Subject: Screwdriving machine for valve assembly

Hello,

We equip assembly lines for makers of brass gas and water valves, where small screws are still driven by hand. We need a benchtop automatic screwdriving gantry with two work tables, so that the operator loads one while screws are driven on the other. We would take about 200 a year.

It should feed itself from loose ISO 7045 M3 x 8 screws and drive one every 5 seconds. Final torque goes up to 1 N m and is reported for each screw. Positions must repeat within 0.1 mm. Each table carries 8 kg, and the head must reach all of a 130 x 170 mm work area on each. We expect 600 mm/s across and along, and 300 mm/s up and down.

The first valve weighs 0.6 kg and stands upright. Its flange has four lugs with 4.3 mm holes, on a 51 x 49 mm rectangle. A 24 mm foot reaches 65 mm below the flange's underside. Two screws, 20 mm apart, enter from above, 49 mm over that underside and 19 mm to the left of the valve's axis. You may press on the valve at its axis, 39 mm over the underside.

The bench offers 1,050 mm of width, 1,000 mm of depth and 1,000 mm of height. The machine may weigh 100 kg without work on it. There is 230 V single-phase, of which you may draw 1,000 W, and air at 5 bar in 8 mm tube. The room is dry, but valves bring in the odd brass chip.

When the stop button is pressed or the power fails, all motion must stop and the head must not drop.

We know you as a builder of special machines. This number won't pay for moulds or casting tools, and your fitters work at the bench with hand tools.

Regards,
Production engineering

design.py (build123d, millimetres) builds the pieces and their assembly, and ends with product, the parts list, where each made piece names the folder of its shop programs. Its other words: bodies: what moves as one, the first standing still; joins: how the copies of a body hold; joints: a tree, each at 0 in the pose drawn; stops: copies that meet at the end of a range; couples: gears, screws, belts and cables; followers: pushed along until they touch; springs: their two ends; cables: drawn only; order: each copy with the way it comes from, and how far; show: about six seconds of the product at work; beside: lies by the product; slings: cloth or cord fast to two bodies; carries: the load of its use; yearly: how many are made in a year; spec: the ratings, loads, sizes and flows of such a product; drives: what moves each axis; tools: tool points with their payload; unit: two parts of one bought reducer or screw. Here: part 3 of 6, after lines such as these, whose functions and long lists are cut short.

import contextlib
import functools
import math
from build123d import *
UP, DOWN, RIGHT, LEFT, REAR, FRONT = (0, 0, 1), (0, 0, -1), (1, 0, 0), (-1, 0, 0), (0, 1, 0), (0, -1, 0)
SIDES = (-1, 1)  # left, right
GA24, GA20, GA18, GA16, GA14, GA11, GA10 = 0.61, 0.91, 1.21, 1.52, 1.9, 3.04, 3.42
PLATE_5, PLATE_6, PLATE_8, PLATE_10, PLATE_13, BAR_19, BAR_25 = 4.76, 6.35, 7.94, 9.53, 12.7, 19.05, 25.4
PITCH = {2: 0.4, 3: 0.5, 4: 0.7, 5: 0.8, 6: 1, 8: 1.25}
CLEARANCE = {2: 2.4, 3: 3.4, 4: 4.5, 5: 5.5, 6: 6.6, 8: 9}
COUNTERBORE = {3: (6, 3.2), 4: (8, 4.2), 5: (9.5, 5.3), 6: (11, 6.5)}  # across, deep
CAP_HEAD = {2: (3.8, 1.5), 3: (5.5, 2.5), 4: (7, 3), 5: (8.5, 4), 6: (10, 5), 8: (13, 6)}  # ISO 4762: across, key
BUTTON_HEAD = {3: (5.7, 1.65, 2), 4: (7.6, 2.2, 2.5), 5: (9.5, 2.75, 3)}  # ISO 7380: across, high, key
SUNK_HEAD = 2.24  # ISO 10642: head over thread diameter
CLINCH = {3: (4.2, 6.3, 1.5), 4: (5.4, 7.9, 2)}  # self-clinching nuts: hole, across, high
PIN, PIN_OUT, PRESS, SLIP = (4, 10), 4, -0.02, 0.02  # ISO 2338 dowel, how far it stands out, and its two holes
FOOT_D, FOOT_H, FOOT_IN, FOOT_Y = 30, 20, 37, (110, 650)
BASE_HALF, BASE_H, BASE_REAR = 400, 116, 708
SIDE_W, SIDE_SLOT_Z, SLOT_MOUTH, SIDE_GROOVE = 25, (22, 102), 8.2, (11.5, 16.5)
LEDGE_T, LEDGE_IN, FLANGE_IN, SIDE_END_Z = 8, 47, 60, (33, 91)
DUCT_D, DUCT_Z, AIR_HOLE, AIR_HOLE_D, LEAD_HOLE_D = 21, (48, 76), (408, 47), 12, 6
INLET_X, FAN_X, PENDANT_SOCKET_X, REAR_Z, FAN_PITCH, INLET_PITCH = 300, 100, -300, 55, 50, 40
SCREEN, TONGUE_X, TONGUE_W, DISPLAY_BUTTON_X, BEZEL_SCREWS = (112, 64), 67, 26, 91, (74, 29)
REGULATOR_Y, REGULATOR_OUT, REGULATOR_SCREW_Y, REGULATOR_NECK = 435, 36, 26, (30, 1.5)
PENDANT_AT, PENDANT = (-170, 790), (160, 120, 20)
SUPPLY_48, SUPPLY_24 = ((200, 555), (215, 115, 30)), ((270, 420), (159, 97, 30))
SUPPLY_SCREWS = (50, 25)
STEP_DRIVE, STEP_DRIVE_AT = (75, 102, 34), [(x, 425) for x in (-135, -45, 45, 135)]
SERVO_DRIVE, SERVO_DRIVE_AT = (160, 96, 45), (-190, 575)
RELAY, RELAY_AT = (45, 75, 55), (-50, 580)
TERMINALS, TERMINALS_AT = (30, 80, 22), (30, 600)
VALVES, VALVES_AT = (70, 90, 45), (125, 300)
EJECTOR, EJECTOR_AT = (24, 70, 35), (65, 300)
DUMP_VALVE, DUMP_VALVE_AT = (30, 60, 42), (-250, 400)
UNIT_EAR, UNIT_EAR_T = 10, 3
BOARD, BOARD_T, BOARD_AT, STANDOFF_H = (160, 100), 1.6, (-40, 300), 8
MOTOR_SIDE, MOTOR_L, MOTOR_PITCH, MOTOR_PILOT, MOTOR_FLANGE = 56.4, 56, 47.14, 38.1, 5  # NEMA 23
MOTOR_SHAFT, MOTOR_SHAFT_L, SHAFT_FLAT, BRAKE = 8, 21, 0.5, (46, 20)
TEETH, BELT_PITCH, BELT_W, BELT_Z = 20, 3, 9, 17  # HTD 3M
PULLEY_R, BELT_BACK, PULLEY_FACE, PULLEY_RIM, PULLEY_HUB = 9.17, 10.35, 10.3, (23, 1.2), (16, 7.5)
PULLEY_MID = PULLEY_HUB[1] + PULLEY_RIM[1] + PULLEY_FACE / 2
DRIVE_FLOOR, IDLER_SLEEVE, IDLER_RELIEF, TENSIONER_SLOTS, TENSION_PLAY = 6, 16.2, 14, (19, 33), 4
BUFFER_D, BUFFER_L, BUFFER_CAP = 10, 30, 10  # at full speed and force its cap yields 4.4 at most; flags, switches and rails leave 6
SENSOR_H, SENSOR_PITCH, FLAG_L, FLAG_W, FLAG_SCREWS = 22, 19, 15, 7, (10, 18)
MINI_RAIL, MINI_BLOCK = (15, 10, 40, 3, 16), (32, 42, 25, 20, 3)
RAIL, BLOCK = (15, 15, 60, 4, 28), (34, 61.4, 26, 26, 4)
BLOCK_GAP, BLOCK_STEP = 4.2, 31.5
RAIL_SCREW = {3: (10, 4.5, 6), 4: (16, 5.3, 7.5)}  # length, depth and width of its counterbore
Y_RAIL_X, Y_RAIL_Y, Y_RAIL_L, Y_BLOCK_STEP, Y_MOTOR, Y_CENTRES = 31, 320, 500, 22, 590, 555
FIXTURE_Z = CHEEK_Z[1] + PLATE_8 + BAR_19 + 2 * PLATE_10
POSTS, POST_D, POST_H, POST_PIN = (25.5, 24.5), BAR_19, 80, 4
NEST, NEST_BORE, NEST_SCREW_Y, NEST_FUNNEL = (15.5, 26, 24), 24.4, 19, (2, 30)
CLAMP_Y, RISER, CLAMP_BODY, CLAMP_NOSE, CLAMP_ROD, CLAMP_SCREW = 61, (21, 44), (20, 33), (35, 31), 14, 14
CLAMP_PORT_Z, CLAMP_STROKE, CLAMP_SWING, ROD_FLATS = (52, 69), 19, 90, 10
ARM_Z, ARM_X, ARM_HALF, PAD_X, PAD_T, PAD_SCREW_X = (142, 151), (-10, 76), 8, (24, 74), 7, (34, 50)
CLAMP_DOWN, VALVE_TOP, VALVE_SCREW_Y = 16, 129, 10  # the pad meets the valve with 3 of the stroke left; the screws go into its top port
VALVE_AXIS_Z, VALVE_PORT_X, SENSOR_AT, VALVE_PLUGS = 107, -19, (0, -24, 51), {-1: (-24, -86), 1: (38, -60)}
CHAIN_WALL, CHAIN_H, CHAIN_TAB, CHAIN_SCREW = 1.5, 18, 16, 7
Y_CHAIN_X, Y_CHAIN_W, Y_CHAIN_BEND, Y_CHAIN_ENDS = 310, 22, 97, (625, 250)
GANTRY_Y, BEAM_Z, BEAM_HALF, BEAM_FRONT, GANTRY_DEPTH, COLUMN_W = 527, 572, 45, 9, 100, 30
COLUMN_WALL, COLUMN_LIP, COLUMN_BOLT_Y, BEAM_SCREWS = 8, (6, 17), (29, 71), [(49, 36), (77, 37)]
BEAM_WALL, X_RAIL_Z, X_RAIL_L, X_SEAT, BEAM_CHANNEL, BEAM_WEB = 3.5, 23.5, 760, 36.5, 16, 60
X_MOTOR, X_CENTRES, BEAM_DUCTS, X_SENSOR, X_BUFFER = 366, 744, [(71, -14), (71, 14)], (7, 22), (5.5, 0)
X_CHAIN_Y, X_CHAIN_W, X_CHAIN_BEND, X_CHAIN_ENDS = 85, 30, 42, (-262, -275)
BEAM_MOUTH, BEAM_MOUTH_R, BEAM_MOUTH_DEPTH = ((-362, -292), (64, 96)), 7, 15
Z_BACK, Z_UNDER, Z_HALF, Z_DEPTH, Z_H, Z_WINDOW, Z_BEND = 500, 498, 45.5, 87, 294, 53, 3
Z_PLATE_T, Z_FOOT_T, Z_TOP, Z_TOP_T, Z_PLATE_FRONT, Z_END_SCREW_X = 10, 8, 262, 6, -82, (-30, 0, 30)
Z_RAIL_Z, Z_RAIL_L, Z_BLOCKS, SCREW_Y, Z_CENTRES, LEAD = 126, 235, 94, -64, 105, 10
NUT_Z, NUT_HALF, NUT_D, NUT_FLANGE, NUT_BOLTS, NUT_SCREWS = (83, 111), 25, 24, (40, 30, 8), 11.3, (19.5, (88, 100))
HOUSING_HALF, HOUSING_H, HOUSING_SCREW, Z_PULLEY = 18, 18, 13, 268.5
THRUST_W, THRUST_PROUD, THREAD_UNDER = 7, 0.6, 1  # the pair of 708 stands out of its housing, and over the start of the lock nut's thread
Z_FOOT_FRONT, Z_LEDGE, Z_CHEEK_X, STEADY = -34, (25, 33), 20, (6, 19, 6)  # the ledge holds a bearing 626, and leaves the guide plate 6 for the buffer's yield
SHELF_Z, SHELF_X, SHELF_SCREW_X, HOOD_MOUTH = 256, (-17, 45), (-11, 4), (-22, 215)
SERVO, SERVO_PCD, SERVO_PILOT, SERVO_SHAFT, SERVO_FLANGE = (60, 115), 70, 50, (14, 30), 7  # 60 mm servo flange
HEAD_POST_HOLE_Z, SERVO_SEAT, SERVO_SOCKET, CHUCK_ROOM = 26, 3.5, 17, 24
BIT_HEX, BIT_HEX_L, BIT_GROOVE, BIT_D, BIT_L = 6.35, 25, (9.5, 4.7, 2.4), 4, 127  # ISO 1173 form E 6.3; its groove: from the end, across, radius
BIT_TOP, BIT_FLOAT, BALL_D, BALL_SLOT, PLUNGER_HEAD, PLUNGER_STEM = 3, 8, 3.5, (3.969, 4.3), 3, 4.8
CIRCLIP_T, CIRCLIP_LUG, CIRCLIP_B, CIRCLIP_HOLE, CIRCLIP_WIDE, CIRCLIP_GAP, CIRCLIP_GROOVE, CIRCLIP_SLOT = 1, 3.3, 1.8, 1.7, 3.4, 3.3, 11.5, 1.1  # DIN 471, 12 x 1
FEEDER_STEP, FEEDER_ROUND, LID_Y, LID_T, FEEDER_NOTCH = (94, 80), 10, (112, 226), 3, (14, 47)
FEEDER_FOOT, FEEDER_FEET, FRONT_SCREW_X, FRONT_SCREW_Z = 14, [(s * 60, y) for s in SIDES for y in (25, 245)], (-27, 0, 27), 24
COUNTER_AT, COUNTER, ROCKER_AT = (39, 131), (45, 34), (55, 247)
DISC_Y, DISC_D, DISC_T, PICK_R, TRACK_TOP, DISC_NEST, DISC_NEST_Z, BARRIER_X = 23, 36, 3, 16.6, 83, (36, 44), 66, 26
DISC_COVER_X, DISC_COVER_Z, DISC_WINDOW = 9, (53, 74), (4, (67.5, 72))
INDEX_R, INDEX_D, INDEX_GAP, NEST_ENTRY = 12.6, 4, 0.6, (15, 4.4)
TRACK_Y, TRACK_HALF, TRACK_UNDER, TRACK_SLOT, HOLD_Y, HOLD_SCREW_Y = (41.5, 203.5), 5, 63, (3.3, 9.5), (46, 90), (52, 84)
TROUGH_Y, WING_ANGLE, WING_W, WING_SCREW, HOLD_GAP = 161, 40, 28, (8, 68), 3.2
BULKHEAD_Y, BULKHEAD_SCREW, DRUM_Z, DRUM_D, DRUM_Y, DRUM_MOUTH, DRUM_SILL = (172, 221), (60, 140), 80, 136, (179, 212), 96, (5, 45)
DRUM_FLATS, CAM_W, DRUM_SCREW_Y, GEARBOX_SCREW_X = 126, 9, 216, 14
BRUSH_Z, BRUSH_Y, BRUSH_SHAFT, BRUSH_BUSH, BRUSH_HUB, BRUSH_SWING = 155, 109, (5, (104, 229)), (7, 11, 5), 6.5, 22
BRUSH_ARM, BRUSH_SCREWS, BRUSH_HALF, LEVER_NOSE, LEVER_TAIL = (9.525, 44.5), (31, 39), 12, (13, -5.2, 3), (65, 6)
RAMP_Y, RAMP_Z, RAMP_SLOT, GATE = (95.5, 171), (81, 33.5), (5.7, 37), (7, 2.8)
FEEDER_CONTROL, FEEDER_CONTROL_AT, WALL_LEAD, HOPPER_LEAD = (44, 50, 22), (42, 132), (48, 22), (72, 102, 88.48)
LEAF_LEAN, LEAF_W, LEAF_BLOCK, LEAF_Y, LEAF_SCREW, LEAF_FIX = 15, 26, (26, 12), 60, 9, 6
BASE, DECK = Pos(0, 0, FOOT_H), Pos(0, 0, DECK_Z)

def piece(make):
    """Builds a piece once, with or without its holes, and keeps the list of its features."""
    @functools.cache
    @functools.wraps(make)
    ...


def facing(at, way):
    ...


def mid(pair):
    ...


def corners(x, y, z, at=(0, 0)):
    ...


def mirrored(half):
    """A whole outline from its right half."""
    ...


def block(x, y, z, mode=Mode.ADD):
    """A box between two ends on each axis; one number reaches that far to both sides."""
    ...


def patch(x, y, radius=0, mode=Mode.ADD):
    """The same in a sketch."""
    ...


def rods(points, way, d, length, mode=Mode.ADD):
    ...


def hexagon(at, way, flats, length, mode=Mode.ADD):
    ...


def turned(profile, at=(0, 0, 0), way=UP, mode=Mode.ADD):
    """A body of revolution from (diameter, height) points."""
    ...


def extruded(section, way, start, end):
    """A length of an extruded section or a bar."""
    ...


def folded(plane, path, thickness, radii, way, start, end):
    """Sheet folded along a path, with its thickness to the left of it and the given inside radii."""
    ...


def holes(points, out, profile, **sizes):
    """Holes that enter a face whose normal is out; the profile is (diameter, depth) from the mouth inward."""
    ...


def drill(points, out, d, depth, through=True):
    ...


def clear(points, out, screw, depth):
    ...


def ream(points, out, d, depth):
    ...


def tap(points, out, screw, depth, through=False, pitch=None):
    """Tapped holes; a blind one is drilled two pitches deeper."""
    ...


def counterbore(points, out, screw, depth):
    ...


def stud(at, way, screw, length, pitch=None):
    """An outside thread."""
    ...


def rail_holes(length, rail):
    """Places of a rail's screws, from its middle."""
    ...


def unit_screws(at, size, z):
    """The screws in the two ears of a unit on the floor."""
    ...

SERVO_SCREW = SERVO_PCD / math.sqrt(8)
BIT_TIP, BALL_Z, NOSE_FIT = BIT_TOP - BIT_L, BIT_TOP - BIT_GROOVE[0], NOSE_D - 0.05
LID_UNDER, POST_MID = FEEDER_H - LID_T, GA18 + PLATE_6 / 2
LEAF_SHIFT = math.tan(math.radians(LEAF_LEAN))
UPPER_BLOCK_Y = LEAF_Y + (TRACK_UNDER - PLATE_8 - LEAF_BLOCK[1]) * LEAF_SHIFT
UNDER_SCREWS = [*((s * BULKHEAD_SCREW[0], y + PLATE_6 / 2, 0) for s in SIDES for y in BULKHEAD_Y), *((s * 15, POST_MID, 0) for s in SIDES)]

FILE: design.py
@piece
def make_brush_lever():
    """The weight of its tail keeps its nose on the drum"""
    x, z, radius = LEVER_NOSE
    with BuildPart() as lever:
        with BuildSketch(Plane.XZ) as outline:
            Circle(BRUSH_HUB)
            SlotCenterPoint((x / 2, z / 2), (x, z), 2 * radius)
            patch((0, LEVER_TAIL[0]), (BRUSH_HUB - LEVER_TAIL[1], BRUSH_HUB))
            fillet(outline.vertices().sort_by_distance((BRUSH_HUB, 0))[0], 0.8)
        extrude(amount=-PLATE_6)
        ream([(0, 0, 0)], FRONT, BRUSH_SHAFT[0] + SLIP, PLATE_6)
        tap([(-BRUSH_HUB, PLATE_6 / 2, 0)], LEFT, 3, BRUSH_HUB - 1.5, True)
    return lever.part


@piece
def make_brush_arm():
    side, reach = BRUSH_ARM
    with BuildPart() as arm:
        with BuildSketch(mode=Mode.PRIVATE) as section:
            patch(side / 2, side / 2)
        extruded(section, UP, -reach, BRUSH_HUB)
        ream([(0, side / 2, 0)], REAR, BRUSH_SHAFT[0] + SLIP, side)
        tap([(0, 0, BRUSH_HUB)], UP, 3, BRUSH_HUB - 1.5, True)
        tap([(side / 2, 0, -z) for z in BRUSH_SCREWS], RIGHT, 3, side, True)
    return arm.part


TROUGH_TOP = TRACK_TOP + TRACK_HALF - TRACK_SLOT[0] / 2
WING_Y = (BULKHEAD_Y[0], TRACK_Y[1])


@piece
def make_track():
    """Screws hang by their heads in its slot. Its tail is a trough of 90 degrees, which turns them into the slot."""
    with BuildPart() as track:
        with BuildSketch(Plane.YZ):
            patch(TRACK_Y, (TRACK_UNDER, TROUGH_TOP))
            patch((0, TROUGH_Y), (TRACK_TOP, TRACK_TOP + 20), 7, Mode.SUBTRACT)
        extrude(amount=TRACK_HALF, both=True)
        block(TRACK_SLOT[0] / 2, TRACK_Y, (TRACK_TOP - TRACK_SLOT[1], TROUGH_TOP), Mode.SUBTRACT)
        with BuildSketch(Plane.XZ):
            Polygon((0, TROUGH_TOP - TRACK_HALF), (TRACK_HALF, TROUGH_TOP), (-TRACK_HALF, TROUGH_TOP), align=None)
        extrude(amount=-TRACK_Y[1], mode=Mode.SUBTRACT)
        tap([(0, UPPER_BLOCK_Y + s * LEAF_FIX, TRACK_UNDER) for s in SIDES], DOWN, 3, 6)
        tap([(TRACK_HALF, y, TRACK_UNDER + 4) for y in HOLD_SCREW_Y], RIGHT, 3, 2 * TRACK_HALF, True)
        tap([(TRACK_HALF, mid(WING_Y) + s * WING_SCREW[0], WING_SCREW[1]) for s in SIDES], RIGHT, 3, 2 * TRACK_HALF, True)
    return track.part


@piece
def make_catch_wing():
    """One on each side of the track, inside the drum; y = 0 is its middle"""
    slope, half = math.radians(WING_ANGLE), (WING_Y[1] - WING_Y[0]) / 2
    with BuildPart() as wing:
        folded(Plane.XZ, [(TRACK_HALF + WING_W * math.cos(slope), TROUGH_TOP + WING_W * math.sin(slope)), (TRACK_HALF, TROUGH_TOP), (TRACK_HALF, TRACK_UNDER + 1)], GA20, [GA20], REAR, -half, half)
        clear([(TRACK_HALF + GA20, s * WING_SCREW[0], WING_SCREW[1]) for s in SIDES], RIGHT, 3, GA20)
    return wing.part


@piece
def make_hold_down():
    """Keeps the screws' heads down on their way to the disc."""
    out, roof = TRACK_HALF + 7, TRACK_TOP + HOLD_GAP
    with BuildPart() as hold:
        with BuildSketch(Plane.YZ.offset(TRACK_HALF)) as outline:
            patch(HOLD_Y, (TRACK_UNDER, roof + 2.5))
            patch((HOLD_Y[1] - 18, HOLD_Y[1]), (roof - 4, roof + 18), 3)
            fillet(outline.vertices().sort_by_distance((HOLD_Y[1] - 18, roof + 2.5))[0], 7)
        extrude(amount=out - TRACK_HALF)
        block((1 - TRACK_HALF, out), HOLD_Y, (roof, roof + 2.5))
        counterbore([(out, y, TRACK_UNDER + 4) for y in HOLD_SCREW_Y], RIGHT, 3, out - TRACK_HALF)
    return hold.part


LEAF_OUT = (0, math.cos(math.radians(LEAF_LEAN)), -math.sin(math.radians(LEAF_LEAN)))
LEAF_PITCH = (TRACK_UNDER - PLATE_8 - LEAF_BLOCK[1]) / math.cos(math.radians(LEAF_LEAN))


def leaf_mount(upper):
    """The slanted ends set the leaves' throw"""
    half, high = LEAF_BLOCK[0] / 2, LEAF_BLOCK[1] / 2
    with BuildPart() as mount:
        with BuildSketch(Plane.YZ):
            Polygon(*[(a * half + b * high * LEAF_SHIFT, b * high) for a, b in ((-1, -1), (1, -1), (1, 1), (-1, 1))], align=None)
        extrude(amount=LEAF_W / 2, both=True)
        for s in SIDES:
            tap([(k * LEAF_SCREW, s * half, 0) for k in SIDES], Vector(LEAF_OUT) * s, 3, 6.5)
        if upper:
            clear([(0, s * LEAF_FIX, high) for s in SIDES], UP, 3, 2 * high)
            tap([(-LEAF_W / 2, 0, 0)], LEFT, 4, 6)
        else:
            tap([(0, s * LEAF_FIX, high) for s in SIDES], UP, 3, 2 * high, True)
    return mount.part


@piece
def make_leaf_base():
    return leaf_mount(False)


@piece
def make_leaf_block():
    return leaf_mount(True)


@piece
def make_track_leaf():
    with BuildPart() as leaf:
        with BuildSketch():
            patch(LEAF_W / 2, LEAF_PITCH / 2 + 5, 2)
        extrude(amount=GA24)
        clear(corners(LEAF_SCREW, LEAF_PITCH / 2, GA24), UP, 3, GA24)
    return leaf.part


@piece
def make_disc_post():
    with BuildPart() as post:
        block(DISC_NEST[0], (GA18, GA18 + PLATE_6), (PLATE_8, DISC_NEST_Z))
        tap([(x, GA18, FRONT_SCREW_Z) for x in FRONT_SCREW_X], FRONT, 3, PLATE_6, True)
        tap([(s * DISC_COVER_X, GA18, DISC_COVER_Z[0]) for s in SIDES], FRONT, 3, PLATE_6, True)
        tap([(x, y, PLATE_8) for x, y, _ in UNDER_SCREWS[-2:]], DOWN, 3, 9.5)
        tap([(s * BARRIER_X, POST_MID, DISC_NEST_Z) for s in SIDES], UP, 3, 8)
    return post.part


@piece
def make_disc_cover():
    """Fills the notch in the presenter's front."""
    with BuildPart() as cover:
        with BuildSketch(Plane.XZ):
            patch(FEEDER_NOTCH[0] - 0.3, (FEEDER_NOTCH[1] + 0.3, FEEDER_STEP[1] - 1), 1)
            patch(*DISC_WINDOW, 1, Mode.SUBTRACT)
        extrude(amount=-GA18)
        clear([(s * DISC_COVER_X, 0, z) for s in SIDES for z in DISC_COVER_Z], FRONT, 3, GA18)
    return cover.part


DISC_FLOOR, DISC_MOTOR_PITCH = DISC_NEST_Z + 5, 16


@piece
def make_disc_nest():
    """Its wall keeps a screw's shank in the end of the notch, within 0.15 of the pick-up point."""
    with BuildPart() as nest:
        with BuildSketch(Plane.XY.offset(DISC_NEST_Z)):
            patch(DISC_NEST[0], (GA18, DISC_NEST[1]), 2)
            patch(TRACK_HALF + 0.5, (DISC_Y + 14.5, DISC_NEST[1] + 5), 2.5, Mode.SUBTRACT)
        extrude(amount=TRACK_TOP - DISC_NEST_Z)
        rods([(0, DISC_Y, DISC_FLOOR)], UP, DISC_D + 0.4, TRACK_TOP - DISC_FLOOR, Mode.SUBTRACT)
        rods([(0, DISC_Y + NEST_ENTRY[1], DISC_FLOOR)], UP, 2 * NEST_ENTRY[0], TRACK_TOP - DISC_FLOOR, Mode.SUBTRACT)  # eases a screw from the track into its seat
        tap([(-INDEX_R, DISC_Y, DISC_FLOOR)], UP, 4, DISC_FLOOR - DISC_NEST_Z, True, 0.5)
        tap([(s * DISC_COVER_X, GA18, DISC_COVER_Z[1]) for s in SIDES], FRONT, 3, 7.5, True)
        drill([(0, DISC_Y, DISC_FLOOR)], UP, 15.1, DISC_FLOOR - DISC_NEST_Z)  # NEMA 8 pilot
        clear(corners(DISC_MOTOR_PITCH / 2, DISC_MOTOR_PITCH / 2, DISC_FLOOR, (0, DISC_Y)), UP, 2, DISC_FLOOR - DISC_NEST_Z)
        clear([(s * BARRIER_X, y, TRACK_TOP) for s in SIDES for y in (POST_MID, DISC_Y)], UP, 3, TRACK_TOP - DISC_NEST_Z)
    return nest.part


DISC_OUTSIDE = [(10, -9.5), (11, -9), (11, -DISC_T), (DISC_D, -DISC_T), (DISC_D, 0)]


@piece
def make_disc():
    """Takes one screw from the track in each notch and turns it to the pick-up point. A sensor finds its one hole on every turn."""
    with BuildPart() as disc:
        turned(DISC_OUTSIDE + [(4, 0), (4, DISC_OUTSIDE[0][1])])
        with BuildSketch():
            with PolarLocations(PICK_R + 3, 4):
                SlotCenterToCenter(6, TRACK_SLOT[0])
        extrude(amount=-DISC_T, mode=Mode.SUBTRACT)
        drill([Vector(INDEX_R, 0, 0).rotate(Axis.Z, 135)], UP, INDEX_D, DISC_T)
        tap([(0, 5.5, -6.2)], REAR, 3, 4.5, True)
    return disc.part


# ---------------------------------------------------------------- standard parts

@functools.cache
def make_cap_screw(d, length):
    """ISO 4762"""
    head, key = CAP_HEAD[d]
    with BuildPart() as screw:
        turned([(0, -length), (d, -length), (d, 0), (head, 0), (head, 0.9 * d), (head - 0.2 * d, d), (0, d)])
        hexagon((0, 0, d), DOWN, key, 0.55 * d, Mode.SUBTRACT)
    return screw.part


@functools.cache
def make_button_screw(d, length):
    """ISO 7380"""
    head, high, key = BUTTON_HEAD[d]
    with BuildPart() as screw:
        turned([(0, -length), (d, -length), (d, 0), (head, 0), (head, 0.15 * high), (0.8 * head, 0.65 * high), (0.5 * head, high), (0, high)])
        hexagon((0, 0, high), DOWN, key, 0.6 * high, Mode.SUBTRACT)
    return screw.part


@functools.cache
def make_countersunk_screw(d, length):
    """ISO 10642"""
    head = SUNK_HEAD * d
    with BuildPart() as screw:
        turned([(0, -length), (d, -length), (d, (d - head) / 2), (head, 0), (0, 0)])
        hexagon((0, 0, 0), DOWN, BUTTON_HEAD[d][2], 0.4 * d, Mode.SUBTRACT)
    return screw.part


@functools.cache
def make_hexagon_bolt(d, length):
    """ISO 4017"""
    with BuildPart() as bolt:
        rods([(0, 0, 0)], DOWN, d, length)
        hexagon((0, 0, 0), UP, 1.6 * d, 0.7 * d)
    return bolt.part


@functools.cache
def make_set_screw(d, length):
    """ISO 4026"""
    with BuildPart() as screw:
        turned([(0, -length), (0.75 * d, -length), (d, 0.12 * d - length), (d, 0), (0, 0)])
        hexagon((0, 0, 0), DOWN, d / 2, 0.4 * d, Mode.SUBTRACT)
    return screw.part


@functools.cache
def make_dowel(d, length):
    """ISO 2338"""
    with BuildPart() as pin:
        turned([(0, 0), (0.8 * d, 0), (d, 0.1 * d), (d, length - 0.1 * d), (0.8 * d, length), (0, length)])
    return pin.part


@functools.cache
def make_ring(bore, outside, width):
    """A bearing's ring, a bush or a washer."""
    with BuildPart() as ring:
        turned([(bore, 0), (outside, 0), (outside, width), (bore, width)])
    return ring.part


@functools.cache
def make_ball(d):
    with BuildPart() as ball:
        Sphere(d / 2)
    return ball.part


@piece
def make_circlip():
    inner = CIRCLIP_GROOVE / 2  # it sits on the groove's floor
    across = CIRCLIP_GAP / 2 + CIRCLIP_WIDE / 2  # from the middle to a plier hole
    with BuildPart() as ring:
        with BuildSketch() as flat:
            with Locations((0, 0.2 * CIRCLIP_B)):
                Circle(inner + 0.8 * CIRCLIP_B)  # off centre: the ring thins towards its lugs
            with Locations((-across, -0.6 * inner), (across, -0.6 * inner)):
                Rectangle(CIRCLIP_WIDE, inner + CIRCLIP_LUG, align=(Align.CENTER, Align.MAX))
            Circle(inner + CIRCLIP_LUG, mode=Mode.INTERSECT)
            Circle(inner, mode=Mode.SUBTRACT)
            Rectangle(CIRCLIP_GAP, inner + 2 * CIRCLIP_LUG, align=(Align.CENTER, Align.MAX), mode=Mode.SUBTRACT)
            fillet(flat.vertices(), 0.15 * CIRCLIP_B)
            down = math.sqrt((inner + CIRCLIP_LUG - CIRCLIP_HOLE) ** 2 - across**2)
            with Locations((-across, -down), (across, -down)):
                Circle(CIRCLIP_HOLE / 2, mode=Mode.SUBTRACT)  # for the pliers
        extrude(amount=CIRCLIP_T)
    return ring.part


def nut(d, flats, high, pitch):
    with BuildPart() as part:
        hexagon((0, 0, 0), UP, flats, high)
        holes([(0, 0, high)], UP, [(d, 0), (d, high)], kind="tap", d=d, depth=high, through=True, pitch=pitch)
    return part.part


def threaded(points, out, d, depth, pitch=None):
    """Tapped holes of a bought unit."""
    tap(points, out, d, depth, True, pitch)


@piece
def make_nut_m5():
    return nut(5, 8, 4.7, PITCH[5])


@piece
def make_nut_m4():
    return nut(4, 7, 3.2, PITCH[4])


@piece
def make_sensor_nut():
    return nut(4, 7, 2, 0.5)


@functools.cache
def make_clinch_nut(d):
    hole, across, high = CLINCH[d]
    with BuildPart() as part:
        turned([(d, -0.9), (hole, -0.9), (hole, 0), (across, 0), (across, high), (d, high)])
    return part.part


def bush(d, length):
    """Rubber, 0.4 over the hole that it lines for the cables; its flange lies on z = 0."""
    with BuildPart() as sleeve:
        turned([(d - 1.4, -length), (d - 0.6, -length), (d + 0.4, 0.6 - length), (d + 0.4, 0), (d + 3, 0), (d + 3, 1), (d - 1.4, 1)])
    return sleeve.part


@piece
def make_long_bush():
    return bush(DUCT_D, SIDE_W + COLUMN_WALL)


@piece
def make_short_bush():
    return bush(DUCT_D, COLUMN_WALL)


@piece
def make_lead_bush():
    return bush(10, DRIVE_FLOOR + GA11)


@piece
def make_air_bush():
    return bush(AIR_HOLE_D, SIDE_W)


@piece
def make_hopper_bush():
    return bush(LEAD_HOLE_D, GA16 + 0.8)


@piece
def make_mouth_liner():
    """Rubber, round the edge of the beam's mouth."""
    with BuildPart() as liner:
        for out, z, mode in ((1.5, (0, 1), Mode.ADD), (0.2, (-BEAM_MOUTH_DEPTH, 0), Mode.ADD), (-0.8, (-BEAM_MOUTH_DEPTH, 1), Mode.SUBTRACT)):
            with BuildSketch(Plane.XY.offset(z[0])):
                patch(*[(low - out, high + out) for low, high in BEAM_MOUTH], BEAM_MOUTH_R + out)
            extrude(amount=z[1] - z[0], mode=mode)
    return liner.part


@piece
def make_bit_seal():
    with BuildPart() as ring:
        Torus(2.75, 0.75)
    return ring.part


def slot_nut(d):
    with BuildPart() as part:
        block(6.6, 9, (-5.6, 0))
        threaded([(0, 0, 0)], UP, d, 5.6)
    return part.part


@piece
def make_column_slot_nut():
    return slot_nut(8)


@piece
def make_regulator_slot_nut():
    return slot_nut(5)


def rubber_foot(d, high, screw, length):
    with BuildPart() as foot:
        turned([(0, -high), (0.85 * d, -high), (d, 0), (0, 0)])
        stud((0, 0, 0), UP, screw, length)
    return foot.part

@piece
def make_foot():
    return rubber_foot(FOOT_D, FOOT_H, 8, LEDGE_T)


@piece
def make_feeder_foot():
    return rubber_foot(20, FEEDER_FOOT, 4, 7)


@piece
def make_buffer():
    with BuildPart() as buffer:
        rods([(0, 0, 0)], UP, BUFFER_D, BUFFER_L - BUFFER_CAP)
        stud((0, 0, 0), DOWN, 4, 5)
    return buffer.part


@piece
def make_buffer_cap():
    with BuildPart() as cap:
        rods([(0, 0, BUFFER_L)], DOWN, BUFFER_D, BUFFER_CAP)
    return cap.part


@piece
def make_standoff():
    with BuildPart() as standoff:
        hexagon((0, 0, 0), UP, 5.5, STANDOFF_H)
        stud((0, 0, 0), DOWN, 3, 4)
        threaded([(0, 0, STANDOFF_H)], UP, 3, 6)
    return standoff.part


# ---------------------------------------------------------------- guides and drives

def rail_section(rail, play=0):
    w, h = rail[0] / 2 + play, rail[1]
    return mirrored([(w, -play), (w, 0.45 * h), (w - 1.2, 0.58 * h), (w - 1.2, 0.68 * h), (w, 0.8 * h), (w, h + play)])


def profile_rail(rail, length):
    """Runs along y."""
    sink, head = RAIL_SCREW[rail[3]][1:]
    with BuildPart() as bar:
        with BuildSketch(Plane.XZ):
            Polygon(*rail_section(rail), align=None)
        extrude(amount=length / 2, both=True)
        with Locations(*[(0, y, rail[1]) for y in rail_holes(length, rail)]):
            CounterBoreHole((rail[3] + 0.5) / 2, head / 2, sink, rail[1])
    return bar.part


def rail_block(rail, size):
    width, length, across, along, screw = size
    with BuildPart() as carriage:
        block(width / 2, 0.32 * length, (BLOCK_GAP, rail[4]))
        block(width / 2 - 0.5, length / 2, (BLOCK_GAP, rail[4] - 0.6))
        with BuildSketch(Plane.XZ):
            Polygon(*rail_section(rail, 0.05), align=None)
        extrude(amount=length, both=True, mode=Mode.SUBTRACT)
        threaded(corners(across / 2, along / 2, rail[4]), UP, screw, screw + 1.8)
    return carriage.part


@piece
def make_y_rail():
    return profile_rail(MINI_RAIL, Y_RAIL_L)


@piece
def make_y_block():
    return rail_block(MINI_RAIL, MINI_BLOCK)


@piece
def make_x_rail():
    return profile_rail(RAIL, X_RAIL_L)


@piece
def make_x_block():
    return rail_block(RAIL, BLOCK)


@piece
def make_z_rail():
    return profile_rail(RAIL, Z_RAIL_L)


@piece
def make_z_block():
    return rail_block(RAIL, BLOCK)


def square_motor(side, length, flange, screw, hole, pilot, shaft):
    """Its flange's face is z = 0, its body lies below."""
    block(side / 2, side / 2, (-length, 0))
    with Locations(*corners(side / 2, side / 2, -flange)):
        Box(side - 2 * screw + 9.4, side - 2 * screw + 9.4, length - flange, align=(Align.CENTER, Align.CENTER, Align.MAX), mode=Mode.SUBTRACT)
    rods([(0, 0, 0)], UP, *pilot)
    rods(corners(screw, screw, 0), DOWN, hole, flange, Mode.SUBTRACT)
    rods([(0, 0, pilot[1])], DOWN, shaft + 0.1, 20, Mode.SUBTRACT)


def flat_shaft(d, length, inside, flat):
    """A motor's shaft, its flat toward +x."""
    with BuildPart() as shaft:
        turned([(0, -inside), (d, -inside), (d, length - 0.4), (d - 0.8, length), (0, length)])
        block((d / 2 - SHAFT_FLAT, d), d, (length - flat, length), Mode.SUBTRACT)
    return shaft.part


@piece
def make_stepper():
    with BuildPart() as motor:
        square_motor(MOTOR_SIDE, MOTOR_L, MOTOR_FLANGE, MOTOR_PITCH / 2, 5.1, (MOTOR_PILOT, 1.6), MOTOR_SHAFT)
    return motor.part


@piece
def make_stepper_shaft():
    return flat_shaft(MOTOR_SHAFT, MOTOR_SHAFT_L, 18, 17)


@piece
def make_z_brake():
    with BuildPart() as brake:
        rods([(0, 0, -MOTOR_L)], DOWN, *BRAKE)
    return brake.part


@piece
def make_servo():
    with BuildPart() as motor:
        square_motor(*SERVO, SERVO_FLANGE, SERVO_SCREW, 5.5, (SERVO_PILOT - 0.02, 3), SERVO_SHAFT[0])
    return motor.part


@piece
def make_servo_shaft():
    return flat_shaft(SERVO_SHAFT[0] - 0.02, SERVO_SHAFT[1], 16.5, 22)


def toothed_wheel(foot):
    """Twenty teeth between two flanges."""
    for z in (foot, foot + PULLEY_RIM[1] + PULLEY_FACE):
        rods([(0, 0, z)], UP, *PULLEY_RIM)
    rods([(0, 0, foot + PULLEY_RIM[1])], UP, 2 * PULLEY_R, PULLEY_FACE)
    with Locations((0, 0, foot + PULLEY_RIM[1] + PULLEY_FACE / 2)):
        with PolarLocations(PULLEY_R - 0.3, TEETH):
            Cylinder(1, PULLEY_FACE, mode=Mode.SUBTRACT)


def pulley(bore):
    with BuildPart() as wheel:
        rods([(0, 0, 0)], UP, *PULLEY_HUB)
        toothed_wheel(PULLEY_HUB[1])
        rods([(0, 0, 0)], UP, bore + 0.02, 2 * PULLEY_MID, Mode.SUBTRACT)
        threaded([(PULLEY_HUB[0] / 2, 0, PULLEY_HUB[1] / 2)], RIGHT, 4, PULLEY_HUB[0] / 2 - bore / 2 + 1)
    return wheel.part


@piece
def make_motor_pulley():
    return pulley(MOTOR_SHAFT)


@piece
def make_screw_pulley():
    return pulley(6)


IDLER_FOOT = BELT_Z - PULLEY_FACE / 2 - PULLEY_RIM[1] - DRIVE_FLOOR - GA10


@piece
def make_idler():
    with BuildPart() as wheel:
        toothed_wheel(IDLER_FOOT)
        rods([(0, 0, 0)], UP, 10.06, IDLER_SLEEVE, Mode.SUBTRACT)
        rods([(0, 0, IDLER_FOOT + 4)], UP, 12.06, PULLEY_FACE - 5.6, Mode.SUBTRACT)
    return wheel.part


@piece
def make_idler_bearings():
    with BuildPart() as core:
        rods([(0, 0, 0)], UP, 10, IDLER_SLEEVE)
        rods([(0, 0, IDLER_FOOT + 4.05)], UP, 12, PULLEY_FACE - 5.7)
        rods([(0, 0, 0)], UP, 5.1, IDLER_SLEEVE, Mode.SUBTRACT)
    return core.part


def belt(centres):
    """Runs from the origin toward -y."""
    with BuildPart() as loop:
        with BuildSketch():
            with Locations((0, -centres / 2)):
                SlotCenterToCenter(centres, 2 * BELT_BACK, rotation=90)
                SlotCenterToCenter(centres, 2 * PULLEY_R, rotation=90, mode=Mode.SUBTRACT)
        extrude(amount=BELT_W / 2, both=True)
    return loop.part


@piece
def make_y_belt():
    return belt(Y_CENTRES)


@piece
def make_x_belt():
    return belt(X_CENTRES)


@piece
def make_z_belt():
    return belt(Z_CENTRES)


@piece
def make_ball_screw():
    """12 x 10, with its ends turned for a 626 below and two 708 above."""
    shoulder, end, foot = Z_TOP - 2 * THRUST_W, Z_PULLEY + 19, Z_LEDGE[1]
    with BuildPart() as screw:
        turned([(0, foot - STEADY[2]), (6.005, foot - STEADY[2]), (6.005, foot), (9, foot), (9, foot + 2), (12, foot + 2), (12, shoulder), (8, shoulder), (8, Z_TOP), (6, Z_TOP), (6, end), (0, end)])
        stud((0, 0, Z_TOP - THREAD_UNDER), UP, 8, Z_PULLEY - Z_TOP + THREAD_UNDER, 1)
        block((3 - SHAFT_FLAT, 4), 4, (Z_PULLEY + 0.5, end), Mode.SUBTRACT)
    return screw.part


@piece
def make_ball_nut():
    across, flats, thick = NUT_FLANGE
    with BuildPart() as ball_nut:
        rods([(0, 0, 0)], UP, across, thick)
        block(across, flats / 2 + 0.5, (0, thick), Mode.INTERSECT)
        rods([(0, 0, 0)], DOWN, NUT_D - 0.02, 32)
        rods([(0, 0, thick)], DOWN, 12.1, 32 + thick, Mode.SUBTRACT)
        rods(corners(NUT_BOLTS, NUT_BOLTS, 0), UP, CLEARANCE[4], thick, Mode.SUBTRACT)
    return ball_nut.part


@piece
def make_lock_nut():
    with BuildPart() as lock:
        rods([(0, 0, 0)], UP, 12, 1)
        hexagon((0, 0, 1), UP, 12, 4.5)
        threaded([(0, 0, 5.5)], UP, 8, 5.5, 1)
    return lock.part


@piece
def make_home_switch():
    with BuildPart() as switch:
        block(12.5, 5.5, (0, 3))
        block(6, 5, (3, SENSOR_H))
        block(2.5, 5, (9, SENSOR_H), Mode.SUBTRACT)
        rods([(s * SENSOR_PITCH / 2, 0, 0) for s in SIDES], UP, CLEARANCE[3], 3, Mode.SUBTRACT)
    return switch.part


def cable_chain(width, radius, lower, upper, pitch):
    """Its bend lies about x = 0 and bulges toward +x; the runs reach back by lower and upper. z = 0 is its underside."""
    half, centre, arc = CHAIN_H / 2, radius + CHAIN_H / 2, math.pi * radius
    top = 2 * centre
    count = round((lower + arc + upper) / pitch)
    step = (lower + arc + upper) / count

    def along(run):
        turn = min(max(run - lower, 0), arc) / radius
        return Location((min(run - lower, 0) - max(run - lower - arc, 0) + radius * math.sin(turn), centre - radius * math.cos(turn)), math.degrees(turn))

    with BuildSketch() as cheek:
        with Locations((0, centre)):
            Circle(radius + half)
            Circle(radius - half, mode=Mode.SUBTRACT)
        patch((-radius - half, 0), (0, 2 * centre), mode=Mode.SUBTRACT)
        patch((-lower, 0), (0, CHAIN_H))
        patch((-upper, 0), (top - CHAIN_H, top))
        with Locations(*[along(k * step) * Pos(0, s * half) for k in range(1, count) for s in SIDES]):
            Rectangle(2.4, 9, mode=Mode.SUBTRACT)
    with BuildSketch() as rungs:
        with Locations(*[along((k + 0.5) * step) * Pos(0, s * (half - CHAIN_WALL / 2)) for k in range(count) for s in SIDES]):
            Rectangle(0.55 * step, CHAIN_WALL)
        patch((-lower - CHAIN_TAB, 0.3 * step - lower), (0, CHAIN_WALL))
        patch((-upper - CHAIN_TAB, 0.3 * step - upper), (top - CHAIN_H, top - CHAIN_H + CHAIN_WALL))
    with BuildPart() as chain:
        extrude(Plane.XZ * rungs.sketch, width / 2, both=True)
        for s in SIDES:
            extrude(Plane.XZ.offset(s * (width - CHAIN_WALL) / 2) * cheek.sketch, CHAIN_WALL / 2, both=True)
        ends = [(-lower, 0), (-upper, top - CHAIN_H)]
        rods([(x - CHAIN_TAB / 2, s * CHAIN_SCREW, z) for x, z in ends for s in SIDES], UP, CLEARANCE[3], CHAIN_WALL, Mode.SUBTRACT)
        with Locations(*[(x - CHAIN_TAB, y, z + CHAIN_WALL / 2) for x, z in ends for y in (-3, 0, 3)]):
            Box(10, 1.4, CHAIN_WALL, mode=Mode.SUBTRACT)  # combs for the cable ties
    return chain.part


Y_CHAIN_R, X_CHAIN_R = (FIXTURE_Z - 2 * PLATE_10) / 2, (Z_UNDER + SHELF_Z - BEAM_Z - BEAM_HALF) / 2


@piece
def make_y_chain():
    return cable_chain(Y_CHAIN_W, Y_CHAIN_R, Y_CHAIN_ENDS[0] - Y_CHAIN_BEND, Y_CHAIN_ENDS[1] - Y_CHAIN_BEND, 22)


@piece
def make_x_chain():
    return cable_chain(X_CHAIN_W, X_CHAIN_R, X_CHAIN_BEND - X_CHAIN_ENDS[0], X_CHAIN_BEND - X_CHAIN_ENDS[1], 25)


@piece
def make_bit():
    """ISO 1173 form E 6.3 shank, 4 mm blade, cross point."""
    foot, (_, groove, radius) = BIT_TOP - BIT_HEX_L, BIT_GROOVE
    with BuildPart() as bit:
        turned([(0, BIT_TIP), (1, BIT_TIP), (BIT_D, BIT_TIP + 3), (BIT_D, foot - 2), (BIT_HEX - 0.2, foot), (0, foot)])
        hexagon((0, 0, foot), UP, BIT_HEX, BIT_HEX_L)
        with Locations((0, 0, BALL_Z)):
            Torus(groove / 2 + radius, radius, mode=Mode.SUBTRACT)
        with Locations(*corners(1.4, 1.4, BIT_TIP + 2)):
            Box(2, 2, 4, mode=Mode.SUBTRACT)
    return bit.part


# ---------------------------------------------------------------- electrics

def push_button(d, head, depth):
    with BuildPart() as button:
        turned([(0, 0), (head, 0), (head, 0.8), (head - 3, 2), (head - 6.5, 2), (head - 6.5, 1), (head - 7.5, 1), (head - 7.5, 2.3), (0, 2.3)])
        stud((0, 0, 0), DOWN, d, 14, 1)
        rods([(0, 0, -14)], DOWN, d - 3, depth - 14)
    return button.part


@piece
def make_push_button():
    return push_button(19, 22, 30)


@piece
def make_push_button_nut():
    return nut(19, 22, 3, 1)


@piece
def make_display_button():
    return push_button(16, 18, 24)


@piece
def make_display_button_nut():
    return nut(16, 19, 2.8, 1)


@piece
def make_stop_collar():
    with BuildPart() as collar:
        turned([(0, 0), (29.5, 0), (29.5, 7), (27, 9), (0, 9)])
        stud((0, 0, 0), DOWN, 22, 14, 1.5)
    return collar.part


@piece
def make_stop_head():
    with BuildPart() as head:
        turned([(0, 9), (22, 9), (22, 12), (38, 13), (40, 14.5), (40, 19), (37, 22), (29, 24), (19, 24.5), (18, 23.8), (0, 23.8)])
    return head.part


@piece
def make_stop_ring():
    with BuildPart() as ring:
        rods([(0, 0, 0)], UP, 28, 6)
        threaded([(0, 0, 6)], UP, 22, 6, 1.5)
    return ring.part


@piece
def make_stop_contacts():
    with BuildPart() as contacts:
        block(18, 13, (-44, -14))
        block(1, 13, (-44, -22), Mode.SUBTRACT)
    return contacts.part


@piece
def make_screen():
    with BuildPart() as screen:
        with BuildSketch():
            RectangleRounded(SCREEN[0] + 8, SCREEN[1] + 8, 3.5)
        extrude(amount=1.5)
        with BuildSketch():
            RectangleRounded(*SCREEN, 3.5)
        extrude(amount=-12)
    return screen.part


def panel_socket(d, flange):
    """Screw lock; its flange lies on z = 0."""
    with BuildPart() as socket:
        rods([(0, 0, 0)], UP, flange, 2)
        stud((0, 0, 2), UP, d, 6, 1)
        stud((0, 0, 0), DOWN, d, 10, 1)
    return socket.part


@piece
def make_round_socket():
    return panel_socket(16, 22)


@piece
def make_presenter_socket():
    return panel_socket(16, 28)


@piece
def make_servo_socket():
    return panel_socket(SERVO_SOCKET, 23)


@piece
def make_servo_socket_nut():
    return nut(SERVO_SOCKET, 20, 3, 1)


@piece
def make_socket_nut():
    return nut(16, 19, 3, 1)


@piece
def make_round_plug():
    with BuildPart() as plug:
        turned([(0, 2.5), (19, 2.5), (19, 12), (15, 13), (15, 26), (12, 34), (0, 34)])
        threaded([(0, 0, 2.5)], DOWN, 16, 5.5, 1)
    return plug.part


@piece
def make_servo_plug():
    with BuildPart() as plug:
        turned([(0, 2.5), (19.5, 2.5), (19.5, 8), (20.5, 9), (20.5, 17), (18, 18), (18, 20), (20, 21), (20, 35), (17, 37), (15, 42), (12, 70), (0, 70)])
        threaded([(0, 0, 2.5)], DOWN, SERVO_SOCKET, 5.5, 1)
    return plug.part


@piece
def make_mains_inlet():
    with BuildPart() as inlet:
        block(15.5, 26, (0, 3))
        block(25, 6, (0, 3))
        block(13.5, 23.5, (-28, 0))
        block(11.5, (-21, -5), (-14, 3), Mode.SUBTRACT)
        block(9, (8, 20), (3, 6))
        rods([(s * INLET_PITCH / 2, 0, 0) for s in SIDES], UP, CLEARANCE[3], 3, Mode.SUBTRACT)
    return inlet.part


@piece
def make_fan():
    with BuildPart() as fan:
        with BuildSketch():
            RectangleRounded(60, 60, 4)
            Circle(28.5, mode=Mode.SUBTRACT)
            Circle(13)
            with PolarLocations(20.5, 7):
                Rectangle(17, 3)
        extrude(amount=13.5)
        rods(corners(FAN_PITCH / 2, FAN_PITCH / 2, 0), UP, CLEARANCE[4], 13.5, Mode.SUBTRACT)
    return fan.part


def supply(size):
    """A vented case with a row of terminals at its -x end."""
    x, y, high = size[0] / 2, size[1] / 2, size[2]
    with BuildPart() as case:
        block(x, y, (0, high))
        block((-x, 16 - x), y - 2, (16, high), Mode.SUBTRACT)
        with Locations((8, 0, high)):
            with GridLocations(12, 1, 8, 1):
                Box(4, 1.4 * y, 3, mode=Mode.SUBTRACT)
        threaded(corners(*SUPPLY_SCREWS, 0), DOWN, 4, 6)
    return case.part


@piece
def make_supply_48():
    return supply(SUPPLY_48[1])


@piece
def make_supply_24():
    return supply(SUPPLY_24[1])


def eared_case(size, ribs):
    """A case with an ear at each end, and ribs or sections across its top."""
    x, y, high = size[0] / 2, size[1] / 2, size[2]
    with BuildPart() as case:
        block(x, y, (0, high))
        block(x, y + UNIT_EAR, (0, UNIT_EAR_T))
        with Locations((0, 0, high)):
            with GridLocations(size[0] / (ribs + 1), 1, ribs, 1):
                Box(2, size[1] - 24, 8, mode=Mode.SUBTRACT)
        rods(unit_screws((0, 0), size, 0), UP, CLEARANCE[4], UNIT_EAR_T, Mode.SUBTRACT)
    return case.part


@piece
def make_stepper_drive():
    return eared_case(STEP_DRIVE, 6)


@piece
def make_servo_drive():
    return eared_case(SERVO_DRIVE, 12)


@piece
def make_safety_relay():
    return eared_case(RELAY, 1)


@piece
def make_mains_terminals():
    return eared_case(TERMINALS, 2)


@piece
def make_earth_lug():
    with BuildPart() as lug:
        rods([(0, 0, 0)], UP, 9, 1)
        block(2, (0, 7), (0, 1))
        rods([(0, 6, 2)], REAR, 4.2, 8)
        block(3, (6, 14), (-1, 0), Mode.SUBTRACT)
        rods([(0, 0, 0)], UP, 4.3, 1, Mode.SUBTRACT)
    return lug.part


@piece
def make_pendant():
    with BuildPart() as case:
        with BuildSketch():
            RectangleRounded(*PENDANT[:2], 4)
        extrude(amount=PENDANT[2])
        block(PENDANT[0] / 2 - 9, PENDANT[1] / 2 - 12, (PENDANT[2] - 2, PENDANT[2]), Mode.SUBTRACT)
    return case.part


@piece
def make_pendant_screen():
    with BuildPart() as screen:
        block(PENDANT[0] / 2 - 9, PENDANT[1] / 2 - 12, (PENDANT[2] - 2, PENDANT[2] - 0.8))
    return screen.part


@piece
def make_tube_clip():
    with BuildPart() as clip:
        block(5, 5, (0, 1.5))
        rods([(10, -5, 7)], REAR, 10, 10)
        block((0, 10), 5, (0, 3))
        block(5, 5, (1.5, 3), Mode.SUBTRACT)
        rods([(10, -5, 7)], REAR, 7, 10, Mode.SUBTRACT)
        rods([(0, 0, 0)], UP, CLEARANCE[3], 1.5, Mode.SUBTRACT)
    return clip.part


# ---------------------------------------------------------------- air

@piece
def make_valve_manifold():
    return eared_case(VALVES, 2)


@piece
def make_ejector():
    return eared_case(EJECTOR, 1)


@piece
def make_dump_valve():
    return eared_case(DUMP_VALVE, 1)


@piece
def make_deck_union():
    with BuildPart() as union:
        hexagon((0, 0, 0), UP, 12, 4)
        rods([(0, 0, 4)], UP, 10, 8)
        stud((0, 0, 0), DOWN, 10, 12, 1)
        rods([(0, 0, 12)], DOWN, 4.1, 24, Mode.SUBTRACT)
    return union.part


@piece
def make_clamp_fitting():
    with BuildPart() as fitting:
        hexagon((0, 0, 0), UP, 9, 5)
        rods([(0, 0, 5)], UP, 9, 10)
        stud((0, 0, 0), DOWN, 5, 4)
        rods([(0, 0, 15)], DOWN, 4.1, 12, Mode.SUBTRACT)
        rods([(0, 0, 3)], DOWN, 2, 7, Mode.SUBTRACT)
    return fitting.part


@piece
def make_nozzle_elbow():
    """Its tube leaves toward +y."""
    with BuildPart() as elbow:
        hexagon((0, 0, 0), UP, 8, 3)
        rods([(0, 0, 3)], UP, 8.4, 10)
        rods([(0, 0, 8.5)], REAR, 8, 15)
        stud((0, 0, 0), DOWN, 5, 4)
        rods([(0, 15, 8.5)], FRONT, 4.1, 15, Mode.SUBTRACT)
        rods([(0, 0, 9)], DOWN, 2, 13, Mode.SUBTRACT)
    return elbow.part


@piece
def make_y_fitting():
    with BuildPart() as fitting:
        rods([(s * 6.5, 0, 0) for s in SIDES], UP, 13.6, 19)
        block(6.5, 5.5, (8, 22))
        rods([(0, 0, 19)], UP, 13, 20)
        rods([(s * 6.5, 0, 0) for s in SIDES], UP, 4.1, 12, Mode.SUBTRACT)
        rods([(0, 0, 39)], DOWN, 6.1, 14, Mode.SUBTRACT)
    return fitting.part


@piece
def make_regulator():
    """Filter regulator; z = 0 is the underside of its bracket, the gauge looks toward -x."""
    with BuildPart() as body:
        block(19, 19, (-38, 0))
        chamfer(body.edges().filter_by(Axis.Z), 5)
        stud((0, 0, 0), UP, REGULATOR_NECK[0], 12, REGULATOR_NECK[1])
        turned([(0, 12), (29.5, 12), (29, 38), (26, 40), (0, 40)])
        threaded([(0, 0, -38)], DOWN, 33, 6, 1.5)
        threaded([(-19, 0, -21)], LEFT, 10, 7, 1)
        rods([(0, -19, -24)], FRONT, 15, 14)
        rods([(0, -27, -24)], DOWN, 14, 20)
        rods([(0, 19, -24)], REAR, 15, 16)
    return body.part


@piece
def make_regulator_ring():
    with BuildPart() as ring:
        turned([(0, 2), (40, 2), (41, 3), (41, 8), (39, 10), (0, 10)])
        threaded([(0, 0, 10)], UP, REGULATOR_NECK[0], 8, REGULATOR_NECK[1])
    return ring.part


@piece
def make_regulator_bowl():
    with BuildPart() as bowl:
        stud((0, 0, -38), UP, 33, 5, 1.5)
        turned([(0, -104), (8, -104), (10, -94), (24, -90), (33, -80), (35, -38), (0, -38)])
        turned([(0, -33), (29, -33), (29, -79), (22, -87), (0, -88)], mode=Mode.SUBTRACT)
    return bowl.part


@piece
def make_regulator_gauge():
    with BuildPart() as gauge:
        turned([(0, 19), (13, 19), (13, 29), (36, 30), (40, 32), (40, 52), (36, 52), (36, 50), (0, 50)], (0, 0, -21), LEFT)
        stud((-19, 0, -21), RIGHT, 10, 6, 1)
    return gauge.part


@piece
def make_regulator_bracket():
    with BuildPart() as bracket:
        block((-20, REGULATOR_OUT), 20, (0, 2))
        block((REGULATOR_OUT - 12, REGULATOR_OUT), REGULATOR_SCREW_Y + 7, (0, 2))
        block((REGULATOR_OUT - 2, REGULATOR_OUT), REGULATOR_SCREW_Y + 7, (-22, 0))
        rods([(0, 0, 0)], UP, REGULATOR_NECK[0] + 0.3, 2, Mode.SUBTRACT)
        rods([(REGULATOR_OUT, s * REGULATOR_SCREW_Y, SIDE_SLOT_Z[1] - BASE_H + 1) for s in SIDES], LEFT, CLEARANCE[5], 2, Mode.SUBTRACT)
    return bracket.part


@piece
def make_swing_clamp():
    """25 mm bore; its ports look toward +x."""
    top = CLAMP_BODY[1] + CLAMP_NOSE[1]
    with BuildPart() as body:
        block(CLAMP_BODY[0], CLAMP_BODY[0], (0, CLAMP_BODY[1]))
        chamfer(body.edges().filter_by(Axis.Z), 2)
        turned([(0, CLAMP_BODY[1]), (CLAMP_NOSE[0], CLAMP_BODY[1]), (CLAMP_NOSE[0], top - 1), (CLAMP_NOSE[0] - 2, top), (0, top)])
        rods([(0, 0, top)], DOWN, CLAMP_ROD + 0.06, top - 4, Mode.SUBTRACT)
        rods([(0, 0, 4)], UP, 25, CLAMP_STROKE + 6, Mode.SUBTRACT)
        threaded(corners(CLAMP_SCREW, CLAMP_SCREW, 0), DOWN, 5, 14)
        threaded([(CLAMP_BODY[0], 0, z - RISER[1]) for z in CLAMP_PORT_Z], RIGHT, 5, 9)
    return body.part


@piece
def make_clamp_rod():
    piston, top = 4 + CLAMP_STROKE, ARM_Z[0] + 2 - RISER[1]
    with BuildPart() as rod:
        turned([(0, piston), (24.94, piston), (24.94, piston + 6), (CLAMP_ROD, piston + 6), (CLAMP_ROD, top), (0, top)])
        for s in SIDES:
            block((s * ROD_FLATS / 2, s * CLAMP_ROD), CLAMP_ROD, (top - 2.5, top), Mode.SUBTRACT)
        threaded([(0, 0, top)], UP, 6, 12)
    return rod.part


# ---------------------------------------------------------------- the presenter's bought parts

@piece
def make_disc_motor():
    with BuildPart() as motor:
        block(10, 10, (-30, 0))
        rods([(0, 0, 0)], UP, 15, 1.5)
        rods([(0, 0, 1.5)], DOWN, 4.1, 12, Mode.SUBTRACT)
        threaded(corners(DISC_MOTOR_PITCH / 2, DISC_MOTOR_PITCH / 2, 0), UP, 2, 4)
    return motor.part


@piece
def make_disc_shaft():
    return flat_shaft(3.98, 16.5, 10, 10)


@piece
def make_drum_motor():
    with BuildPart() as motor:
        turned([(0, -38), (33, -38), (33, -20), (37, -20), (37, 0), (12, 0), (12, 5), (6.1, 5), (6.1, -10), (0, -10)])
        threaded([(s * GEARBOX_SCREW_X, 0, 0) for s in SIDES], UP, 3, 6)
    return motor.part


@piece
def make_drum_shaft():
    return flat_shaft(5.98, 21, 9.5, 14)


@piece
def make_vibrator():
    with BuildPart() as motor:
        block(5, 5, (0, 2))
        block((-22, -5), 8, (0, 12))
        rods([(0, 0, 0)], UP, CLEARANCE[4], 2, Mode.SUBTRACT)
    return motor.part


@piece
def make_light_barrier():
    with BuildPart() as eye:
        block(5, (-3, 9), (0, 4))
        block(5, (3.2, 9), (4, 8))
        rods([(0, 0, 0)], UP, CLEARANCE[3], 4, Mode.SUBTRACT)
        for s in SIDES:
            rods([(s * 5, DISC_Y - PICK_R - POST_MID, 1.4)], (-s, 0, 0), 1.6, 0.5, Mode.SUBTRACT)  # lens, level with the screw's head
    return eye.part


INDEX_SENSOR_L = 22


@piece
def make_index_sensor():
    with BuildPart() as sensor:
        stud((0, 0, 0), DOWN, 4, INDEX_SENSOR_L, 0.5)
    return sensor.part


@piece
def make_brush_bush():
    """Its flange lies on z = 0."""
    (outer, flange, length), bore = BRUSH_BUSH, BRUSH_SHAFT[0] + 0.06
    with BuildPart() as sleeve:
        turned([(bore, 1), (flange, 1), (flange, 0), (outer + 0.02, 0), (outer + 0.02, 1 - length), (bore, 1 - length)])
    return sleeve.part


@piece
def make_brush_collar():
    with BuildPart() as collar:
        turned([(BRUSH_SHAFT[0] + SLIP, 0), (10, 0), (10, 6), (BRUSH_SHAFT[0] + SLIP, 6)])
        threaded([(5, 0, 3)], RIGHT, 3, 3.5)
    return collar.part


@piece
def make_brush():
    """Its bristles pass over a screw that hangs, and sweep off one that lies."""
    face, back = BRUSH_ARM[0] / 2, -BRUSH_ARM[1]
    with BuildPart() as brush:
        block((face, face + 2), face, (back, 5 - BRUSH_SCREWS[0]))
        block((-3, face + 2), BRUSH_HALF, (back - 6, back))
        block(1.5, BRUSH_HALF - 0.5, (TRACK_TOP + GATE[1] - BRUSH_Z, back - 6))
        rods([(face, 0, -z) for z in BRUSH_SCREWS], RIGHT, CLEARANCE[3], 2, Mode.SUBTRACT)
    return brush.part


@piece
def make_presenter_controller():
    return eared_case(FEEDER_CONTROL, 1)


@piece
def make_counter():
    """Its face looks toward +z."""
    with BuildPart() as panel:
        with BuildSketch():
            RectangleRounded(*COUNTER, 2)
        extrude(amount=1.5)
        block(18.5, 12.5, (-12, 0))
        block(14, (-1, 14), (0.7, 1.5), Mode.SUBTRACT)
    return panel.part


@piece
def make_counter_display():
    with BuildPart() as display:
        block(14, (-1, 14), (0.7, 1.4))
    return display.part


@piece
def make_counter_key():
    with BuildPart() as key:
        rods([(0, 0, 1.5)], UP, 7, 0.8)
    return key.part


@piece
def make_rocker_switch():
    with BuildPart() as switch:
        block(10.5, 7.5, (0, 2))
        block(9.5, 6.4, (-12, 0))
        with BuildSketch(Plane.XZ):
            Polygon((-7, 2), (7, 2), (7, 6), (0, 3.5), (-7, 3), align=None)
            for s in SIDES:
                Polygon((s * 9.4, -GA18), (s * 10, -GA18), (s * 9.4, -7), align=None)
        extrude(amount=5, both=True)
    return switch.part


# ---------------------------------------------------------------- the work

@piece
def make_valve():
    """A brass gas and water valve, standing on the four posts."""
    axis, port, flange = VALVE_AXIS_Z, VALVE_PORT_X, POST_H
    with BuildPart() as valve:
        turned([(0, NEST[2] - 9), (24, NEST[2] - 9), (24, 34), (28, 36), (28, 62), (22, 64), (22, 70), (36, flange - 2), (44, flange), (54, flange), (54, flange + 4), (48, flange + 6), (40, flange + 11), (22, flange + 14), (0, flange + 14)])
        for x, y, _ in corners(*POSTS, 0):
            rods([(x, y, flange)], UP, 13, 3)
            rods([(0.76 * x, 0.76 * y, flange)], UP, 14, 3)
        rods(corners(*POSTS, flange), UP, POST_PIN + 0.3, 3, Mode.SUBTRACT)
        turned([(0, -39), (27, -39), (27, -33), (22, -32), (22, -12), (18, -8), (18, 24), (14, 26), (14, 56), (0, 56)], (0, 0, axis), RIGHT)
        turned([(0, flange + 2), (19, flange + 2), (17, axis + 14), (20, axis + 16), (20, VALVE_TOP), (0, VALVE_TOP)], (port, 0, 0))
        hexagon((30, 0, axis), RIGHT, 21, 10)
        block(6, 5, (axis, ARM_Z[0] - PAD_T - CLAMP_DOWN))
        rods([(port, s * VALVE_SCREW_Y, VALVE_TOP) for s in SIDES], DOWN, 8, 9)
        rods([(port, s * VALVE_SCREW_Y, VALVE_TOP) for s in SIDES], DOWN, 3, 8, Mode.SUBTRACT)
        rods([(port, 0, axis)], FRONT, 12, 19)
        rods([(0, -18, flange + 1)], FRONT, 10, 30)
        rods([(0, -14, flange + 2)], UP, 12, 16)
        rods([(0, 0, SENSOR_AT[2])], FRONT, 12, -SENSOR_AT[1] - 7)
        with BuildSketch(Plane.YZ.offset(54)):
            Polygon((-7, axis + 16), (5, axis + 16), (11, axis - 4), (6, 26), (-4, 26), (-12, axis - 22), align=None)
        extrude(amount=3)
        rods([(56, -4, flange + 4), (56, 1, 32)], RIGHT, 10, 7)
        rods([(-39, 0, axis)], RIGHT, 17, 10, Mode.SUBTRACT)
        rods([(port, 0, VALVE_TOP)], DOWN, 12, 8, Mode.SUBTRACT)
        rods([(port, -19, axis)], REAR, 7, 6, Mode.SUBTRACT)
        rods([(0, -48, flange + 1)], REAR, 6, 8, Mode.SUBTRACT)
    return valve.part


@piece
def make_valve_switch():
    with BuildPart() as switch:
        block(8, (SENSOR_AT[1] - 7, SENSOR_AT[1] + 7), (SENSOR_AT[2] - 10, SENSOR_AT[2] + 16))
        fillet(switch.edges().filter_by(Axis.Y), 3)
    return switch.part


@piece
def make_valve_plug():
    with BuildPart() as plug:
        block(5, 6, (0, 6))
    return plug.part


# ---------------------------------------------------------------- assembly, in the order of the work

PLACES, BODIES, JOINS, STEPS = {}, {"frame": []}, [], [[]]
SCREWS = {"Cap screw": "ISO4762", "Button screw": "ISO7380", "Countersunk screw": "ISO10642", "Set screw": "ISO4026", "Hexagon bolt": "ISO4017"}
CAP, BUTTON, SUNK, SET, BOLT = SCREWS


def copies(name, places, body="frame"):
    """Places copies of a piece on a body, and gives their names."""
    there = PLACES.setdefault(name, [])
    new = [f"{name}-{len(there) + k}" for k in range(1, len(places) + 1)]
    there += places
    BODIES.setdefault(body, []).extend(new)
    return new


def turn(frame, way):
    return [round(v, 6) for v in (frame * Pos(way)).position - frame.position]


def point(frame, *at):
    return [round(v, 4) for v in (frame * Pos(at)).position]


def step(names, way, travel=150, frame=BASE, **how):
    STEPS[-1].append({"put": names, **({"from": turn(frame, way), "travel": travel} if way else {}), **how})
    return names


def put(name, frame, places, way, travel=150, body="frame", **how):
    return step(copies(name, [frame * p for p in places], body), way, travel, frame, **how)


def screw(kind, d, length, frame, points, out, body="frame", **how):
    """Screws whose heads bear at these points, driven from the side called out."""
    return put(f"{kind} M{d}x{length}", frame, [facing(p, out) for p in points], out, length + 25, body, **how)


def sunk(points, out, d):
    """The floors of the counterbores at these points."""
    return [Vector(p) - Vector(out) * COUNTERBORE[d][1] for p in points]


@contextlib.contextmanager
def aside(name, way, travel=200, frame=BASE, /, **how):
    """What is built on the bench first, and then goes in as one."""
    STEPS.append([])
    yield
    steps = STEPS.pop()
    STEPS[-1].append({"group": name, "steps": steps})
    step(["@" + name], way, travel, frame, **how)


def join(names, other, how):
    JOINS.extend([name, other, how] for name in names)


HERE = Pos(0, 0, 0)
NAME = {-1: "left", 1: "right"}


def clinch(d, sheet, frame, points, out, body="frame"):
    """Self-clinching nuts, pressed into the face of a sheet that looks out."""
    join(put(f"Clinch nut M{d}", frame, [facing(p, out) for p in points], out, 8, body), sheet, "press")


def socket(kind, frame, at, out, wall, body="frame"):
    put(kind + " socket", frame, [facing(at, out)], out, 40, body)
    put("Socket nut" if kind == "Round" else kind + " socket nut", frame, [facing(Vector(at) - Vector(out) * wall, -Vector(out))], -Vector(out), 40, body)


def dowels(holder, frame, points, out, body):
    """Pins, pressed into the face that looks out."""
    join(put("Dowel", frame, [facing(Vector(p) + Vector(out) * (PIN_OUT - PIN[1]), out) for p in points], out, 20, body), holder, "press")
